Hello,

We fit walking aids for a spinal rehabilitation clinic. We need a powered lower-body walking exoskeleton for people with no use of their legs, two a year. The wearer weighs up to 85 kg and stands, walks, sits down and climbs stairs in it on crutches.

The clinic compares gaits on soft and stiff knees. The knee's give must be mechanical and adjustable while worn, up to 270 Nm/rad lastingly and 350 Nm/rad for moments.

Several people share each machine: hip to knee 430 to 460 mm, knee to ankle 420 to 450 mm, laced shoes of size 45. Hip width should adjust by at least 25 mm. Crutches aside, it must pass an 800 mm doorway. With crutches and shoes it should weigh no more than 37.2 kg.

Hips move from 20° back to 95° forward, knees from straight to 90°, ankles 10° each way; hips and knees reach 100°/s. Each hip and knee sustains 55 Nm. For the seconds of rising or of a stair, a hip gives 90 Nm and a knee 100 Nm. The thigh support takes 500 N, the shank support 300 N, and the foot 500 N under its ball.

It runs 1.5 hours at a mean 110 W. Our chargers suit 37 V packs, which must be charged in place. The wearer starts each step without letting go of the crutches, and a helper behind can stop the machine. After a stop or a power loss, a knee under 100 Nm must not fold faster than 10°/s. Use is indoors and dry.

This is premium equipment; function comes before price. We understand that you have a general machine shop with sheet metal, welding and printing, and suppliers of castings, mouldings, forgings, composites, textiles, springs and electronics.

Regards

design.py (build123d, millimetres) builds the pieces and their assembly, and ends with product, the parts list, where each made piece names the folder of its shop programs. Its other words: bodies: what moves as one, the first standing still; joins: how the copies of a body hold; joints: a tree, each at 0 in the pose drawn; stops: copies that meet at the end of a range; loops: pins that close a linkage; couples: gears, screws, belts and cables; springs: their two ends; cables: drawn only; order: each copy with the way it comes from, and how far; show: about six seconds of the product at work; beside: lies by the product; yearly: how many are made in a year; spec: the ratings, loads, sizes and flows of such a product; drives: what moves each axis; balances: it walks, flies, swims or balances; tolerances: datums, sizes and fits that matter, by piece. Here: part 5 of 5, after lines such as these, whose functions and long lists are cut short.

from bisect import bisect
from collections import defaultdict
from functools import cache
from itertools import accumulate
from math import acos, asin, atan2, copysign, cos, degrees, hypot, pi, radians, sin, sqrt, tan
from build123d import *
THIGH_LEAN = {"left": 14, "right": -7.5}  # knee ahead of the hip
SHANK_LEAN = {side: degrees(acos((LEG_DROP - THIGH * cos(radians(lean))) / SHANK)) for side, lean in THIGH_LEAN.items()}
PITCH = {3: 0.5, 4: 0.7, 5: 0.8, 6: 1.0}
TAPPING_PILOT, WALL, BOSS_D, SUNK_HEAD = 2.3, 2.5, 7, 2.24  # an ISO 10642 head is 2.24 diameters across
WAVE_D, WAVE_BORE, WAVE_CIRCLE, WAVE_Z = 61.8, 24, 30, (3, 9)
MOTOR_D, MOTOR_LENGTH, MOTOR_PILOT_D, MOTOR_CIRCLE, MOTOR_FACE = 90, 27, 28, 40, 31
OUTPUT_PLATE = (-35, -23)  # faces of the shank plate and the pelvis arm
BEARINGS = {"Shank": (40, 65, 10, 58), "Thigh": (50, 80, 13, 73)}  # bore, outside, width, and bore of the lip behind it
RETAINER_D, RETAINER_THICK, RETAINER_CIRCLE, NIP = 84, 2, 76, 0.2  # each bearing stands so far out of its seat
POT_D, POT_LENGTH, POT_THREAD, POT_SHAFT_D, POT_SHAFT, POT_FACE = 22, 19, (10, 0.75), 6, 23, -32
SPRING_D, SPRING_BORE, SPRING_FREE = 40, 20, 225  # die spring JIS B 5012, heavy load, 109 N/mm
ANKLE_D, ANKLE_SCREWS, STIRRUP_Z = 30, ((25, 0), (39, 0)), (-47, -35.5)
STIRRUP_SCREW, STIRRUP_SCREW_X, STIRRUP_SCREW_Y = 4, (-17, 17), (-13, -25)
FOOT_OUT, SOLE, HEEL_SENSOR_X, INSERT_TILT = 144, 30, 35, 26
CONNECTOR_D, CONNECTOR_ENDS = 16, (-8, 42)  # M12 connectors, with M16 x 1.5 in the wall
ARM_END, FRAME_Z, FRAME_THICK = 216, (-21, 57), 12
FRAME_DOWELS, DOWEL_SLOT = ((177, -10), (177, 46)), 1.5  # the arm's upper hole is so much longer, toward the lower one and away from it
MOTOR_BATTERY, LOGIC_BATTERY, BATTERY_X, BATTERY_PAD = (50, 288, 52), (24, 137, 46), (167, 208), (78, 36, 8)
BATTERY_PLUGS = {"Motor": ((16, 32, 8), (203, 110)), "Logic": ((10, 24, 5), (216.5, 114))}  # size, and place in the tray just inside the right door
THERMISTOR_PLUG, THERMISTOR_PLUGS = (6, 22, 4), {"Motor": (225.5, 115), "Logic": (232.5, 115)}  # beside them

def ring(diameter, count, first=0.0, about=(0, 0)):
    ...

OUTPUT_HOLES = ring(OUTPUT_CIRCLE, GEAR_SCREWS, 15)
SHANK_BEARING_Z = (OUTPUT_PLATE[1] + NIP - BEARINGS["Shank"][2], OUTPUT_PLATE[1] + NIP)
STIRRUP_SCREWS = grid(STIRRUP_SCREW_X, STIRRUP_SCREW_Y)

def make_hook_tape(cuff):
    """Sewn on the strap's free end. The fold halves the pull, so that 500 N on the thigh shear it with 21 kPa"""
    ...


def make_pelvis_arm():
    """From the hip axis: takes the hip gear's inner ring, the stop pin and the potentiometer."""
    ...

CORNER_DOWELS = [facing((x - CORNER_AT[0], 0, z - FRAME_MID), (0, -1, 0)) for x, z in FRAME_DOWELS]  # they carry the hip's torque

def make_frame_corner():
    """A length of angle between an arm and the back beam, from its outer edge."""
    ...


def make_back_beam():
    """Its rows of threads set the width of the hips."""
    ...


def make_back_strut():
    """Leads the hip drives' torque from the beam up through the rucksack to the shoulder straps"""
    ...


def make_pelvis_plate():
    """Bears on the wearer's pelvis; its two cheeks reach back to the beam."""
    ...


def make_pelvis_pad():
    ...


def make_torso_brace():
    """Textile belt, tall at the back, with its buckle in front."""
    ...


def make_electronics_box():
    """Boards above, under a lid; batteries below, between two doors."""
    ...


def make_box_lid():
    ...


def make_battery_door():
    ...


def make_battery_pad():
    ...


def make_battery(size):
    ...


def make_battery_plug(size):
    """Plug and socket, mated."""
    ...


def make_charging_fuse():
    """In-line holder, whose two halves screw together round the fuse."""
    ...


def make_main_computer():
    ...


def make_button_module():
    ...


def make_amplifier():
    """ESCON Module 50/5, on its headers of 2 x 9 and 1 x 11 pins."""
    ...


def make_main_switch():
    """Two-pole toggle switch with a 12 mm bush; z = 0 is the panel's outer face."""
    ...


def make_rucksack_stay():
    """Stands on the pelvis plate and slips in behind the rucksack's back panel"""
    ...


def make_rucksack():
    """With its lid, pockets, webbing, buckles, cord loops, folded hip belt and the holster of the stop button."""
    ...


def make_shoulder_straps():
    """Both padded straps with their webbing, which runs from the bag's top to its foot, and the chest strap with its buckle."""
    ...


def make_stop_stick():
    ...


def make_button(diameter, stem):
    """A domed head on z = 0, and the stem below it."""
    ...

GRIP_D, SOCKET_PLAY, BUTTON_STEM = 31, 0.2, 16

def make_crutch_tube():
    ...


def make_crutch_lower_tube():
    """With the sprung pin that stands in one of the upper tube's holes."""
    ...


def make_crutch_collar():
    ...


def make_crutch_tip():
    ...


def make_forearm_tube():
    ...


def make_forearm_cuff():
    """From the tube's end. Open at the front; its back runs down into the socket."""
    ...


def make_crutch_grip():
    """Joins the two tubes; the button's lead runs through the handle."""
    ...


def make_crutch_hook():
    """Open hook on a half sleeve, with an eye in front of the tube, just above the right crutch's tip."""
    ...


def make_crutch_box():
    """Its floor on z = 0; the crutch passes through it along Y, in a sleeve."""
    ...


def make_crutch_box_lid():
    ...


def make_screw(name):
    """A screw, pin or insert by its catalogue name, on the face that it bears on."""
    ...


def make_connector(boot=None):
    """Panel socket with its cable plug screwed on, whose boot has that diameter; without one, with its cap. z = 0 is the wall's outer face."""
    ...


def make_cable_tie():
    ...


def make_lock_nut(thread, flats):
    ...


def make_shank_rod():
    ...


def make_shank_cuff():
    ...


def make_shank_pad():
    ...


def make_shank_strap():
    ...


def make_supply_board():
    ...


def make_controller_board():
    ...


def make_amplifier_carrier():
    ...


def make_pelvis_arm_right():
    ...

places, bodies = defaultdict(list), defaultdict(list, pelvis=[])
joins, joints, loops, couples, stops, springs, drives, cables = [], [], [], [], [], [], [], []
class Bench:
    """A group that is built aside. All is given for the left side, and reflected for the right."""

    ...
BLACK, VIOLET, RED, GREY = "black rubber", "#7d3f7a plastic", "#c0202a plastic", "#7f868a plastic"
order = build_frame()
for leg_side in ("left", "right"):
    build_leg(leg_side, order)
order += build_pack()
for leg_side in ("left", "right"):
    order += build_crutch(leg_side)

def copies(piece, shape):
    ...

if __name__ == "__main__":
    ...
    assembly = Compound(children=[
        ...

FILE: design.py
        *copies("Thigh hook tape", make_hook_tape("Thigh")),  # Thigh hook tape
        *copies("Shank rod", make_shank_rod()),  # Shank rod
        *copies("Shank cuff", make_shank_cuff()),  # Shank cuff
        *copies("Shank pad", make_shank_pad()),  # Shank pad
        *copies("Shank strap", make_shank_strap()),  # Shank strap
        *copies("Shank hook tape", make_hook_tape("Shank")),  # Shank hook tape
        *copies("Pelvis arm left", make_pelvis_arm()),  # Pelvis arm left
        *copies("Pelvis arm right", make_pelvis_arm_right()),  # Pelvis arm right
        *copies("Frame corner", make_frame_corner()),  # Frame corner
        *copies("Back beam", make_back_beam()),  # Back beam
        *copies("Back strut", make_back_strut()),  # Back strut
        *copies("Pelvis plate", make_pelvis_plate()),  # Pelvis plate
        *copies("Pelvis pad", make_pelvis_pad()),  # Pelvis pad
        *copies("Torso brace", make_torso_brace()),  # Torso brace
        *copies("Electronics box", make_electronics_box()),  # Electronics box
        *copies("Box lid", make_box_lid()),  # Box lid
        *copies("Battery door", make_battery_door()),  # Battery door
        *copies("Battery pad", make_battery_pad()),  # Battery pad
        *copies("Motor battery", make_battery(MOTOR_BATTERY)),  # Motor battery
        *copies("Logic battery", make_battery(LOGIC_BATTERY)),  # Logic battery
        *copies("Motor battery plug", make_battery_plug(BATTERY_PLUGS["Motor"][0])),  # Motor battery plug
        *copies("Logic battery plug", make_battery_plug(BATTERY_PLUGS["Logic"][0])),  # Logic battery plug
        *copies("Thermistor plug", make_battery_plug(THERMISTOR_PLUG)),  # Thermistor plug
        *copies("Charging fuse", make_charging_fuse()),  # Charging fuse
        *copies("Supply board", make_supply_board()),  # Supply board
        *copies("Controller board", make_controller_board()),  # Controller board
        *copies("Amplifier carrier", make_amplifier_carrier()),  # Amplifier carrier
        *copies("Amplifier", make_amplifier()),  # Amplifier
        *copies("Main computer", make_main_computer()),  # Main computer
        *copies("Main switch", make_main_switch()),  # Main switch
        *copies("Switch nut", make_lock_nut(12, 15)),  # Switch nut
        *copies("Power connector", make_connector(13)),  # Power connector
        *copies("Signal connector", make_connector(9)),  # Signal connector
        *copies("Charging socket", make_connector()),  # Charging socket
        *copies("Connector nut", make_lock_nut(CONNECTOR_D, 19)),  # Connector nut
        *copies("Rucksack", make_rucksack()),  # Rucksack
        *copies("Shoulder straps", make_shoulder_straps()),  # Shoulder straps
        *copies("Rucksack stay", make_rucksack_stay()),  # Rucksack stay
        *copies("Emergency stop handle", make_stop_stick()),  # Emergency stop handle
        *copies("Emergency stop button", make_button(26, 0)),  # Emergency stop button
        *copies("Crutch tube", make_crutch_tube()),  # Crutch tube
        *copies("Crutch lower tube", make_crutch_lower_tube()),  # Crutch lower tube
        *copies("Crutch collar", make_crutch_collar()),  # Crutch collar
        *copies("Crutch tip", make_crutch_tip()),  # Crutch tip
        *copies("Forearm tube", make_forearm_tube()),  # Forearm tube
        *copies("Forearm cuff", make_forearm_cuff()),  # Forearm cuff
        *copies("Crutch grip", make_crutch_grip()),  # Crutch grip
        *copies("Crutch hook", make_crutch_hook()),  # Crutch hook
        *copies("Crutch box", make_crutch_box()),  # Crutch box
        *copies("Crutch box lid", make_crutch_box_lid()),  # Crutch box lid
        *copies("Button module", make_button_module()),  # Button module
        *copies("Step button", make_button(24, BUTTON_STEM)),  # Step button
        *copies("Mode button", make_button(19, BUTTON_STEM)),  # Mode button
        *copies("Cable tie", make_cable_tie()),  # Cable tie
        *copies("Button screw M3x6", make_screw("ISO7380 M3x6")),  # Button screw M3x6
        *copies("Button screw M3x8", make_screw("ISO7380 M3x8")),  # Button screw M3x8
        *copies("Button screw M4x10", make_screw("ISO7380 M4x10")),  # Button screw M4x10
        *copies("Button screw M5x10", make_screw("ISO7380 M5x10")),  # Button screw M5x10
        *copies("Button screw M5x12", make_screw("ISO7380 M5x12")),  # Button screw M5x12
        *copies("Button screw M5x16", make_screw("ISO7380 M5x16")),  # Button screw M5x16
        *copies("Button screw M5x20", make_screw("ISO7380 M5x20")),  # Button screw M5x20
        *copies("Button screw M6x20", make_screw("ISO7380 M6x20")),  # Button screw M6x20
        *copies("Cap screw M3x8", make_screw("ISO4762 M3x8")),  # Cap screw M3x8
        *copies("Cap screw M4x10", make_screw("ISO4762 M4x10")),  # Cap screw M4x10
        *copies("Cap screw M4x30", make_screw("ISO4762 M4x30")),  # Cap screw M4x30
        *copies("Cap screw M4x40", make_screw("ISO4762 M4x40")),  # Cap screw M4x40

        *copies("Cap screw M5x12", make_screw("ISO4762 M5x12")),  # Cap screw M5x12
        *copies("Cap screw M5x25", make_screw("ISO4762 M5x25")),  # Cap screw M5x25
        *copies("Cap screw M5x30", make_screw("ISO4762 M5x30")),  # Cap screw M5x30
        *copies("Cap screw M5x70", make_screw("ISO4762 M5x70")),  # Cap screw M5x70
        *copies("Cap screw M6x30", make_screw("ISO4762 M6x30")),  # Cap screw M6x30
        *copies("Countersunk screw M3x10", make_screw("ISO10642 M3x10")),  # Countersunk screw M3x10
        *copies("Countersunk screw M4x12", make_screw("ISO10642 M4x12")),  # Countersunk screw M4x12
        *copies("Countersunk screw M6x16", make_screw("ISO10642 M6x16")),  # Countersunk screw M6x16
        *copies("Countersunk screw M6x20", make_screw("ISO10642 M6x20")),  # Countersunk screw M6x20
        *copies("Countersunk screw M6x25", make_screw("ISO10642 M6x25")),  # Countersunk screw M6x25
        *copies("Insert M3x5.7", make_screw("INSERT M3x5.7")),  # Insert M3x5.7
        *copies("Insert M5x8", make_screw("INSERT M5x8")),  # Insert M5x8
        *copies("Set screw M4x6", make_screw("ISO4026 M4x6")),  # Set screw M4x6
        *copies("Tapping screw 2.9x9.5", make_screw("TAPPING 2.9x9.5")),  # Tapping screw 2.9x9.5
    ])

AL6, AL7, NYLON = "aluminium 6061-T6", "aluminium 7075-T6", "PA12"
BRIGHT, DARK, PRINTED, CLOTH = "aluminium", "black anodised", "#232326 plastic", "#17171a plastic"
GEAR = "strain wave reducer SHD-25-160-2SH, size 25, 160:1, with crossed roller bearing"
MOTOR = "flat brushless motor EC 90, 36 V 90 W, 0.56 Nm, 3120 rpm, with Hall sensors and encoder"
SHANK_BEARING, THIGH_BEARING = "crossed roller bearing CRBH 4010, 40 x 65 x 10, sealed", "crossed roller bearing CRBH 5013, 50 x 80 x 13, sealed"
POT, SLIDE = "wirewound potentiometer 10 kOhm, 3 turns", "conductive plastic slide potentiometer 10 kOhm, 50 mm travel"
ANKLE = "one-sided orthotic ankle joint with return spring and shoulder stops for 120 Nm"
DIE_SPRING = f"die spring JIS B 5012, heavy load, outside {SPRING_D}, inside {SPRING_BORE}, free length {SPRING_FREE}, 109 N/mm, ends ground, shot-peened and preset"
PACK = "trekking rucksack 40 l with shoulder straps and two sleeves for a removable frame"
STOP = "hand-held emergency stop button, latching, 24 V"
CRUTCH_LEG, CRUTCH_CUFF = "adjustable crutch shaft 22 mm with rubber tip", "crutch forearm cuff on 22 mm tube"
TWINS = (("left", 1), ("right", -1))
PANEL_THREAD = [{"male": True, "d": CONNECTOR_D, "pitch": 1.5, "from": [0, 0, 0], "to": [0, 0, CONNECTOR_ENDS[0]]}]


def made(folder, material, finish):
    return {"folder": folder, "material": material, "finish": finish}


def tapped(points, size, mouth, end):
    return [{"male": False, "d": size, "pitch": PITCH[size], "from": [*p, mouth], "to": [*p, end]} for p in points]


def dowelled(points):
    return {"general": "ISO 2768-mK", "features": [{"at": list(p), "position": 0.05} for p in points]}


def nipping(way):
    """The depth of the shank bearing's seat, from the retainer's face: the ring stands out by 0.07 to 0.25."""
    return {"general": "ISO 2768-mK", "datums": [[0, -RETAINER_D / 2, way * OUTPUT_PLATE[1]]], "features": [{"at": [0, BEARINGS["Shank"][3] / 2 + 1, way * SHANK_BEARING_Z[0]], "place": 0.05}]}


def gait(left, right):
    """Joint values for both legs, each as (thigh ahead of the plumb line, knee flexion, toe up)."""
    move = {}
    for side, (thigh, knee, toe) in (("left", left), ("right", right)):
        move |= {f"{side} hip": thigh - THIGH_LEAN[side], f"{side} knee": round(knee - THIGH_LEAN[side] - SHANK_LEAN[side], 1), f"{side} ankle": round(toe - SHANK_LEAN[side], 1), f"{side} deflection": 0}
    return move


product = {
    "name": "Powered walking exoskeleton with variable stiffness knees",
    "yearly": 2,
    "pieces": {
        "Gear outer ring": {"bought": GEAR, "material": "steel", "finish": "blackened steel", "grams": 470},
        "Gear inner ring": {"bought": GEAR, "material": "steel", "finish": "steel", "grams": 290, "threads": tapped(OUTPUT_HOLES, 4, 0, 8)},
        "Wave generator": {"bought": GEAR, "material": "steel", "finish": "steel", "grams": 110, "threads": tapped(ring(WAVE_CIRCLE, 4, 45), 3, *WAVE_Z[::-1])},
        "Motor stator": {"bought": MOTOR, "material": "steel", "finish": "aluminium", "grams": 380, "threads": tapped(ring(MOTOR_CIRCLE, 3, 60), 5, 0, 7)},
        "Motor rotor": {"bought": MOTOR, "material": "steel", "finish": "steel", "grams": 220},
        "Gear seal": {"bought": "ORING 80x1.5"},
        "Motor adapter": made("motor_adapter", AL6, DARK),
        "Input hub": made("input_hub", "steel C45", "blackened steel"),
        "Rotor cap": made("rotor_cap", NYLON, PRINTED),
        "Output spacer": made("output_spacer", AL6, BRIGHT),
        "Lever plate left": made("lever_plate_left", AL7, BRIGHT),
        "Lever plate right": made("lever_plate_right", AL7, BRIGHT),
        "Crank plate left": made("crank_plate_left", AL7, BRIGHT),
        "Crank plate right": made("crank_plate_right", AL7, BRIGHT),
        "Knee link": made("knee_link", "alloy steel 42CrMo4", "steel"),
        "Lever pin": made("lever_pin", "case-hardening steel 16MnCr5", "steel"),
        "Guide roller": made("guide_roller", "steel C45", "blackened steel"),
        "Needle bearing": {"bought": "full-complement needle bearing HN1210, 12 x 16 x 10", "material": "steel", "finish": "steel", "grams": 5},
        "Pin cap": made("pin_cap", "stainless steel 304", "stainless steel"),
        "Winch axle": made("winch_axle", AL7, BRIGHT),
        "Bearing spacer": made("bearing_spacer", AL6, BRIGHT),
        "Bearing retainer": made("bearing_retainer", "stainless steel 304", "stainless steel"),
        "Axle cap": made("axle_cap", AL7, BRIGHT),
        "Shank bearing outer ring": {"bought": SHANK_BEARING, "material": "steel", "finish": "steel", "grams": 85},
        "Shank bearing inner ring": {"bought": SHANK_BEARING, "material": "steel", "finish": "steel", "grams": 65},
        "Thigh bearing outer ring": {"bought": THIGH_BEARING, "material": "steel", "finish": "steel", "grams": 165},
        "Thigh bearing inner ring": {"bought": THIGH_BEARING, "material": "steel", "finish": "steel", "grams": 125},
        "Knee gear ring": made("knee_gear_ring", AL7, DARK),
        "Knee guard left": made("knee_guard_left", NYLON, PRINTED),
        "Knee guard right": made("knee_guard_right", NYLON, PRINTED),
        "Sensor sector": made("sensor_sector", "resin", PRINTED),
        "Sensor pinion": made("sensor_pinion", "resin", PRINTED),
        "Potentiometer": {"bought": POT, "material": "PA6", "finish": "#24509a plastic", "grams": 15, "threads": [{"male": True, "d": POT_THREAD[0], "pitch": POT_THREAD[1], "from": [0, 0, 0], "to": [0, 0, 7.5]}]},
        "Potentiometer shaft": {"bought": POT, "material": "brass", "finish": "steel", "grams": 6},
        "Potentiometer nut": {"bought": "panel nut M10 x 0.75, thread lock", "material": "brass", "finish": "steel", "threads": [{"male": False, "d": POT_THREAD[0], "pitch": POT_THREAD[1], "from": [0, 0, 0], "to": [0, 0, 3]}]},
        "Thigh plate left": made("thigh_plate_left", AL7, DARK),
        "Thigh plate right": made("thigh_plate_right", AL7, DARK),
        "Outer plate left": made("outer_plate_left", AL7, DARK),
        "Outer plate right": made("outer_plate_right", AL7, DARK),
        "Thigh web": made("thigh_web", AL6, DARK),
        "Thigh post": made("thigh_post", "alloy steel 42CrMo4", "steel"),
        "Thigh bar left": made("thigh_bar_left", AL7, BRIGHT),
        "Thigh bar right": made("thigh_bar_right", AL7, BRIGHT),
        "Knee buffer": {"bought": "polyurethane buffer tube 12 x 16 x 48", "material": "TPU", "finish": "#d9b81c plastic"},
        "Hip buffer": {"bought": "polyurethane buffer tube 12 x 16 x 7", "material": "TPU", "finish": "#d9b81c plastic"},
        "Hip stop pin": {"bought": "hardened dowel pin ISO 8734, 12 x 35", "material": "steel", "finish": "steel"},
        "Lever buffer": {"bought": "polyurethane buffer tube 12 x 16 x 10", "material": "TPU", "finish": "#d9b81c plastic"},
        "Lever stop pin": {"bought": "hardened dowel pin ISO 8734, 12 x 26", "material": "steel", "finish": "steel"},
        "Winch pin": {"bought": "hardened dowel pin ISO 8734, 8 x 35", "material": "steel", "finish": "steel"},
        "Dowel 8x22": {"bought": "hardened dowel pin ISO 8734, 8 x 22", "material": "steel", "finish": "steel"},
        "Washer M5": {"bought": "ISO7089 M5"},
        "Grommet": {"bought": "slit rubber grommet for 8 mm hole, 4 mm bore", "material": "rubber", "finish": BLACK},
        "Motor grommet": {"bought": "slit rubber grommet for 16 mm hole, 5 mm bore", "material": "rubber", "finish": BLACK},
        "Spring tube": made("spring_tube", "stainless steel 304", "stainless steel"),
        "Trunnion ring": made("trunnion_ring", "stainless steel 304", "stainless steel"),
        "Tube plug": made("tube_plug", AL6, DARK),
        "Pivot sleeve": made("pivot_sleeve", "phosphor bronze", "bronze"),
        "Spring seat": made("spring_seat", AL7, BRIGHT),
        "Spring plunger": made("spring_plunger", AL7, BRIGHT),
        "Knee spring": {"bought": DIE_SPRING, "material": "spring steel", "finish": "#2f7d3a paint", "grams": 1040},
        "Sensor saddle": made("sensor_saddle", NYLON, PRINTED),
        "Spring sensor": {"bought": SLIDE, "material": "PA6", "finish": "#24509a plastic", "grams": 9},
        "Spring sensor slider": {"bought": SLIDE, "material": "steel", "finish": "steel", "grams": 2},
        "Spring cover left": made("spring_cover_left", NYLON, PRINTED),
        "Spring cover right": made("spring_cover_right", NYLON, PRINTED),
        "Hip housing left": made("hip_housing_left", NYLON, PRINTED),
        "Hip housing right": made("hip_housing_right", NYLON, PRINTED),
        "Lead holder": made("lead_holder", NYLON, PRINTED),
        "Lead tie": {"bought": "cable tie 2.5 x 60", "material": "PA6", "finish": PRINTED},
        "Hip lid left": made("hip_lid_left", NYLON, PRINTED),
        "Hip lid right": made("hip_lid_right", NYLON, PRINTED),
        "Shank plate left": made("shank_plate_left", AL7, BRIGHT),
        "Shank plate right": made("shank_plate_right", AL7, BRIGHT),
        "Shank bar left": made("shank_bar_left", AL7, BRIGHT),
        "Shank bar right": made("shank_bar_right", AL7, BRIGHT),
        "Ankle holder left": made("ankle_holder_left", AL7, DARK),
        "Ankle holder right": made("ankle_holder_right", AL7, DARK),
        "Ankle joint head left": {"bought": ANKLE, "material": "titanium", "finish": "blackened steel", "grams": 130, "threads": tapped(ANKLE_SCREWS, 5, *OUTPUT_PLATE[::-1])},
        "Ankle joint head right": {"bought": ANKLE, "material": "titanium", "finish": "blackened steel", "grams": 130, "threads": tapped(ANKLE_SCREWS, 5, -OUTPUT_PLATE[1], -OUTPUT_PLATE[0])},
        "Ankle joint stirrup": {"bought": ANKLE, "material": "titanium", "finish": "blackened steel", "grams": 105, "threads": tapped(STIRRUP_SCREWS, STIRRUP_SCREW, *STIRRUP_Z)},
        "Shoe insert left": made("shoe_insert_left", "alloy steel 42CrMo4", "black paint"),
        "Shoe insert right": made("shoe_insert_right", "alloy steel 42CrMo4", "black paint"),
        "Heel sensor": {"bought": "force-sensitive resistor, 9.5 mm spot", "material": "PET", "finish": "grey plastic", "grams": 1},
        "Heel plug": {"bought": "two-pole latching plug and socket", "material": "PA6", "finish": "#ece8d4 plastic", "grams": 4},
        "Ankle pad": made("ankle_pad", "foam", CLOTH),
        "Shoe": {"bought": "laced running shoe, size 45", "material": "fabric", "finish": "#e4e0d6 plastic", "grams": 380},
        "Shank box left": made("shank_box_left", NYLON, PRINTED),
        "Shank box right": made("shank_box_right", NYLON, PRINTED),
        "Shank lid left": made("shank_lid_left", NYLON, PRINTED),
        "Shank lid right": made("shank_lid_right", NYLON, PRINTED),
        "Rod clamp": made("rod_clamp", AL7, BRIGHT),
        "Leg clamp": made("leg_clamp", AL7, BRIGHT),
        "Thigh rod": made("thigh_rod", "alloy steel 42CrMo4", "steel"),
        "Thigh cuff": made("thigh_cuff", NYLON, PRINTED),
        "Thigh pad": made("thigh_pad", "foam", CLOTH),
        "Thigh strap": made("thigh_strap", "fabric", CLOTH),
        "Thigh hook tape": {"bought": "sew-on hook tape 50 mm, cut for the thigh cuff", "material": "fabric", "finish": CLOTH},
        "Shank rod": made("shank_rod", "alloy steel 42CrMo4", "steel"),
        "Shank cuff": made("shank_cuff", NYLON, PRINTED),
        "Shank pad": made("shank_pad", "foam", CLOTH),
        "Shank strap": made("shank_strap", "fabric", CLOTH),
        "Shank hook tape": {"bought": "sew-on hook tape 50 mm, cut for the shank cuff", "material": "fabric", "finish": CLOTH},
        "Pelvis arm left": made("pelvis_arm_left", AL7, DARK),
        "Pelvis arm right": made("pelvis_arm_right", AL7, DARK),
        "Frame corner": made("frame_corner", AL6, BRIGHT),
        "Back beam": made("back_beam", AL7, BRIGHT),
        "Back strut": made("back_strut", AL7, DARK),
        "Pelvis plate": made("pelvis_plate", "aluminium 5052-H32", DARK),
        "Pelvis pad": made("pelvis_pad", "foam", CLOTH),
        "Torso brace": {"bought": "textile torso brace with buckle", "material": "fabric", "finish": "#3a3a3e plastic", "grams": 550},
        "Electronics box": made("electronics_box", NYLON, PRINTED),
        "Box lid": made("box_lid", NYLON, PRINTED),
        "Battery door": made("battery_door", "aluminium 5052-H32", DARK),
        "Battery pad": made("battery_pad", "foam", CLOTH),
        "Motor battery": {"bought": "lithium polymer battery 37 V 5 Ah with protection and thermistor", "material": "PVC", "finish": "#2a4a8a plastic", "grams": 1300},
        "Logic battery": {"bought": "lithium polymer battery 7.4 V 4 Ah with protection and thermistor", "material": "PVC", "finish": "#2a4a8a plastic", "grams": 230},
        "Motor battery plug": {"bought": "XT60 plug and socket", "material": "PA6", "finish": "#d9b81c plastic"},
        "Logic battery plug": {"bought": "XT30 plug and socket", "material": "PA6", "finish": "#d9b81c plastic"},
        "Thermistor plug": {"bought": "two-pole plug and socket JST RCY", "material": "PA6", "finish": RED},
        "Charging fuse": {"bought": "in-line fuse holder with ceramic fuse 5 x 20, T 5 A, 150 V DC, breaks 1500 A", "material": "PA6", "finish": PRINTED, "grams": 7},
        "Supply board": made("supply_board", "FR4", "green plastic"),
        "Controller board": made("controller_board", "FR4", "green plastic"),
        "Amplifier carrier": made("amplifier_carrier", "FR4", "green plastic"),
        "Amplifier": {"bought": "servo amplifier module ESCON 50/5, 50 V, 5 A, 15 A peak", "material": "FR4", "finish": "green plastic", "grams": 12},
        "Main computer": {"bought": "single-board computer 7 to 12 V 3 W with CAN", "material": "FR4", "finish": "#1f4f9a plastic", "grams": 45},
        "Main switch": {"bought": "two-pole toggle switch 48 V 30 A, M12 bush", "material": "PA6", "finish": "steel", "grams": 28, "threads": [{"male": True, "d": 12, "pitch": 0.75, "from": [0, 0, -WALL], "to": [0, 0, 8]}]},
        "Switch nut": {"bought": "panel nut M12 x 0.75", "material": "brass", "finish": "steel", "threads": [{"male": False, "d": 12, "pitch": 0.75, "from": [0, 0, 0], "to": [0, 0, 3]}]},
        "Power connector": {"bought": "M12 panel socket with leads and cable plug, L-coded, 63 V 16 A", "material": "PA6", "finish": PRINTED, "grams": 55, "threads": PANEL_THREAD},
        "Signal connector": {"bought": "M12 panel socket with leads and cable plug for 4 to 6 mm, 12 poles", "material": "PA6", "finish": PRINTED, "grams": 40, "threads": PANEL_THREAD},
        "Charging socket": {"bought": "M12 panel socket with leads and cap, T-coded, 63 V 12 A", "material": "PA6", "finish": PRINTED, "grams": 30, "threads": PANEL_THREAD},
        "Connector nut": {"bought": "lock nut M16 x 1.5", "material": "brass", "finish": "brass", "threads": [{"male": False, "d": CONNECTOR_D, "pitch": 1.5, "from": [0, 0, 0], "to": [0, 0, 3]}]},
        "Rucksack": {"bought": PACK, "material": "fabric", "finish": CLOTH, "grams": 1200},
        "Shoulder straps": {"bought": PACK, "material": "fabric", "finish": "#55555a plastic", "grams": 300},
        "Rucksack stay": made("rucksack_stay", AL6, BRIGHT),
        "Emergency stop handle": {"bought": STOP, "material": "PA6", "finish": "#3a3a3e plastic", "grams": 70},
        "Emergency stop button": {"bought": STOP, "material": "PA6", "finish": RED, "grams": 8},
        "Crutch tube": {"bought": CRUTCH_LEG, "material": "aluminium", "finish": BRIGHT, "grams": 140},
        "Crutch lower tube": {"bought": CRUTCH_LEG, "material": "aluminium", "finish": BRIGHT, "grams": 100},
        "Crutch collar": {"bought": CRUTCH_LEG, "material": "PA6", "finish": GREY, "grams": 8},
        "Crutch tip": {"bought": CRUTCH_LEG, "material": "rubber", "finish": GREY, "grams": 45},
        "Forearm tube": {"bought": CRUTCH_CUFF, "material": "aluminium", "finish": BRIGHT, "grams": 45},
        "Forearm cuff": {"bought": CRUTCH_CUFF, "material": "PP", "finish": GREY, "grams": 85},
        "Crutch grip": made("crutch_grip", NYLON, "#5c5c58 plastic"),
        "Crutch hook": made("crutch_hook", NYLON, RED),
        "Crutch box": made("crutch_box", NYLON, "#d8d8d4 plastic"),
        "Crutch box lid": made("crutch_box_lid", NYLON, "#d8d8d4 plastic"),
        "Button module": {"bought": "push button interface board 5 V with screw terminals", "material": "FR4", "finish": "green plastic", "grams": 12},
        "Step button": {"bought": "push button 16 mm, red, 24 V", "material": "PA6", "finish": RED, "grams": 10},
        "Mode button": {"bought": "push button 16 mm, grey, 24 V", "material": "PA6", "finish": GREY, "grams": 8},
        "Cable tie": {"bought": "cable tie 2.5 x 100", "material": "PA6", "finish": PRINTED},
        "Button screw M3x6": {"bought": "ISO7380 M3x6", "finish": "blackened steel"},
        "Button screw M3x8": {"bought": "ISO7380 M3x8, thread lock", "finish": "blackened steel"},
        "Button screw M4x10": {"bought": "ISO7380 M4x10, thread lock", "finish": "blackened steel"},
        "Button screw M5x10": {"bought": "ISO7380 M5x10, thread lock", "finish": "blackened steel"},
        "Button screw M5x12": {"bought": "ISO7380 M5x12, thread lock", "finish": "blackened steel"},
        "Button screw M5x16": {"bought": "ISO7380 M5x16, thread lock", "finish": "blackened steel"},
        "Button screw M5x20": {"bought": "ISO7380 M5x20", "finish": "blackened steel"},
        "Button screw M6x20": {"bought": "ISO7380 M6x20, thread lock", "finish": "blackened steel"},
        "Cap screw M3x8": {"bought": "ISO4762 M3x8, thread lock", "finish": "blackened steel"},
        "Cap screw M4x10": {"bought": "ISO4762 M4x10, thread lock", "finish": "blackened steel"},
        "Cap screw M4x30": {"bought": "ISO4762 M4x30, thread lock", "finish": "blackened steel"},
        "Cap screw M4x40": {"bought": "ISO4762 M4x40, thread lock", "finish": "blackened steel"},
        "Cap screw M5x12": {"bought": "ISO4762 M5x12, thread lock", "finish": "blackened steel"},
        "Cap screw M5x25": {"bought": "ISO4762 M5x25, thread lock", "finish": "blackened steel"},
        "Cap screw M5x30": {"bought": "ISO4762 M5x30", "finish": "blackened steel"},
        "Cap screw M5x70": {"bought": "ISO4762 M5x70, thread lock", "finish": "blackened steel"},
        "Cap screw M6x30": {"bought": "ISO4762 M6x30, thread lock", "finish": "blackened steel"},
        "Countersunk screw M3x10": {"bought": "ISO10642 M3x10, thread lock", "finish": "blackened steel"},
        "Countersunk screw M4x12": {"bought": "ISO10642 M4x12, thread lock", "finish": "blackened steel"},
        "Countersunk screw M6x16": {"bought": "ISO10642 M6x16, thread lock", "finish": "blackened steel"},
        "Countersunk screw M6x20": {"bought": "ISO10642 M6x20, thread lock", "finish": "blackened steel"},
        "Countersunk screw M6x25": {"bought": "ISO10642 M6x25, thread lock", "finish": "blackened steel"},
        "Insert M3x5.7": {"bought": "INSERT M3x5.7"},
        "Insert M5x8": {"bought": "INSERT M5x8"},
        "Set screw M4x6": {"bought": "ISO4026 M4x6, thread lock", "finish": "blackened steel"},
        "Tapping screw 2.9x9.5": {"bought": "TAPPING 2.9x9.5", "finish": "blackened steel"},
    },
    "bodies": dict(bodies),
    "joins": joins,
    "joints": joints,
    "loops": loops,
    "couples": couples,
    "stops": stops,
    "springs": springs,
    "drives": drives,
    # Motor rail: 37 V 5 Ah battery, plug, one pole of the main switch; on the supply board a 30 A fuse, a transistor switch, the stop relay and a 15 A fuse a leg;
    #   black looms of 10 and 9 mm (2.5 mm2) to the hip housings and on to the shank boxes; 5 A lasting and 10.5 A peak in each motor (amplifiers: 15 A).
    # Logic rail: 7.4 V 4 Ah battery, plug, the switch's other pole, 2 A fuse; it feeds the stop loop and a step-up converter, whose 9 V (0.6 A) feed
    #   the main computer and, in the violet cables, the controllers, down to the pack's cut-out.
    # Both batteries are charged in place with 4 A at most, through the socket in the box's right end and a 5 A fuse at each pack's plug. The box's controller reads
    #   their volts and thermistors through the status lead, and sounds the supply board's buzzer well before either pack cuts out. All leads of a pack unplug in the tray.
    # Hip motor with Hall sensors: amplifier in the hip housing, 5 mm lead. Lever and pretension motors: amplifiers in the shank box, 5 mm leads;
    #   each has its own set value and current line in the violet cable, and the floor carrier hands the lever's on to the lid carrier.
    # Hip potentiometer and spring sensor: leg controller. Knee and lever potentiometers and heel sensor: floor carrier, then the violet cable,
    #   with a ground core of their own. Every lead has its own socket, and every loom an M12 connector at each wall.
    # CAN: violet cables from the box's controller to both leg controllers. Crutch buttons: 4 mm leads to the box's controller; the right one has a third core,
    #   with fused 5 V for the button module.
    # Knee rope: 4 mm braided HMPE; it breaks at 20 kN and carries 4.6 kN at most. Each eye has a locked splice with 120 mm buried: the lower one lies on the drum,
    #   and the upper one stays 90 mm short of the rollers at the spring's full travel.
    # Emergency stop: red lead, 7.4 V. It opens the transistor switch and then the relay, which empties the motor rail; both stay open until the controller arms them again.
    # There are no holding brakes and no fans. Each amplifier's carrier shorts its own motor's windings when its rail falls under 24 V or its enable drops (stop, cut-out,
    #   blown fuse, pulled loom): under 100 Nm a knee then folds at 7 deg/s, with 3.9 A and 8 W in its motor, and a winch under 61 Nm unwinds at 4 deg/s.
    "cables": cables,
    "order": order,
    "tolerances": {
        "Frame corner": dowelled(tuple((spot * Pos(0, 0, -FRAME_THICK / 2)).position) for spot in CORNER_DOWELS),
        **{f"Pelvis arm {side}": dowelled([(*FRAME_DOWELS[0], way * sum(OUTPUT_PLATE) / 2)]) for side, way in TWINS},
        **{f"Shank plate {side}": nipping(way) for side, way in TWINS},
    },
    "balances": True,  # the wearer balances it on the crutches
    "beside": ["Crutch tip-1", "Crutch tip-2"],  # the crutches stand on the floor in the wearer's hands
    "show": [
        {"move": {"left pretension": -45, "right pretension": -45, "left deflection": 0, "right deflection": 0}, "seconds": 0.4},
        {"move": {"left pretension": 0, "right pretension": 0, **gait((8, 22, 14), (18, 62, 10))}, "seconds": 0.9},
        {"move": gait((-7.5, 6, 13.5), (16, 19, 3)), "seconds": 0.9},
        {"move": gait((18, 62, 10), (8, 22, 14)), "seconds": 0.9},
        {"move": gait((70, 90, 12), (8, 22, 14)), "seconds": 1.1},
        {"move": {"left deflection": 14}, "seconds": 0.4},
        {"move": gait((24, 30, 8), (-7.5, 6, 13.5)), "seconds": 1.0},
        {"move": {f"{side} {joint}": 0 for side in THIGH_LEAN for joint in ("hip", "knee", "ankle", "deflection")}, "seconds": 0.6},
    ],
    "spec": {
        "grams": 37200,
        "volts": 37, "watts": 110, "run_hours": 1.5,
        # The joints' torques pass through the strain wave gears; the sensors' gears turn only the potentiometers.
        "loads": [{"joint": f"{side} {joint}", "newton_metres": torque} for side in THIGH_LEAN for joint, torque in (("hip", 90), ("knee", 100))]
        + [{"on": f"{cuff} cuff-1", "newtons": push, "way": [-1, 0, 0]} for cuff, push in (("Thigh", 500), ("Shank", 300))]
        + [{"on": "Shoe insert left-1", "newtons": 500, "way": [0, 0, 1], "at": Bench().point(places["Shoe insert left"][0], (-120, 0, SOLE))}],  # 60 Nm against the ankle's stop
    },
}
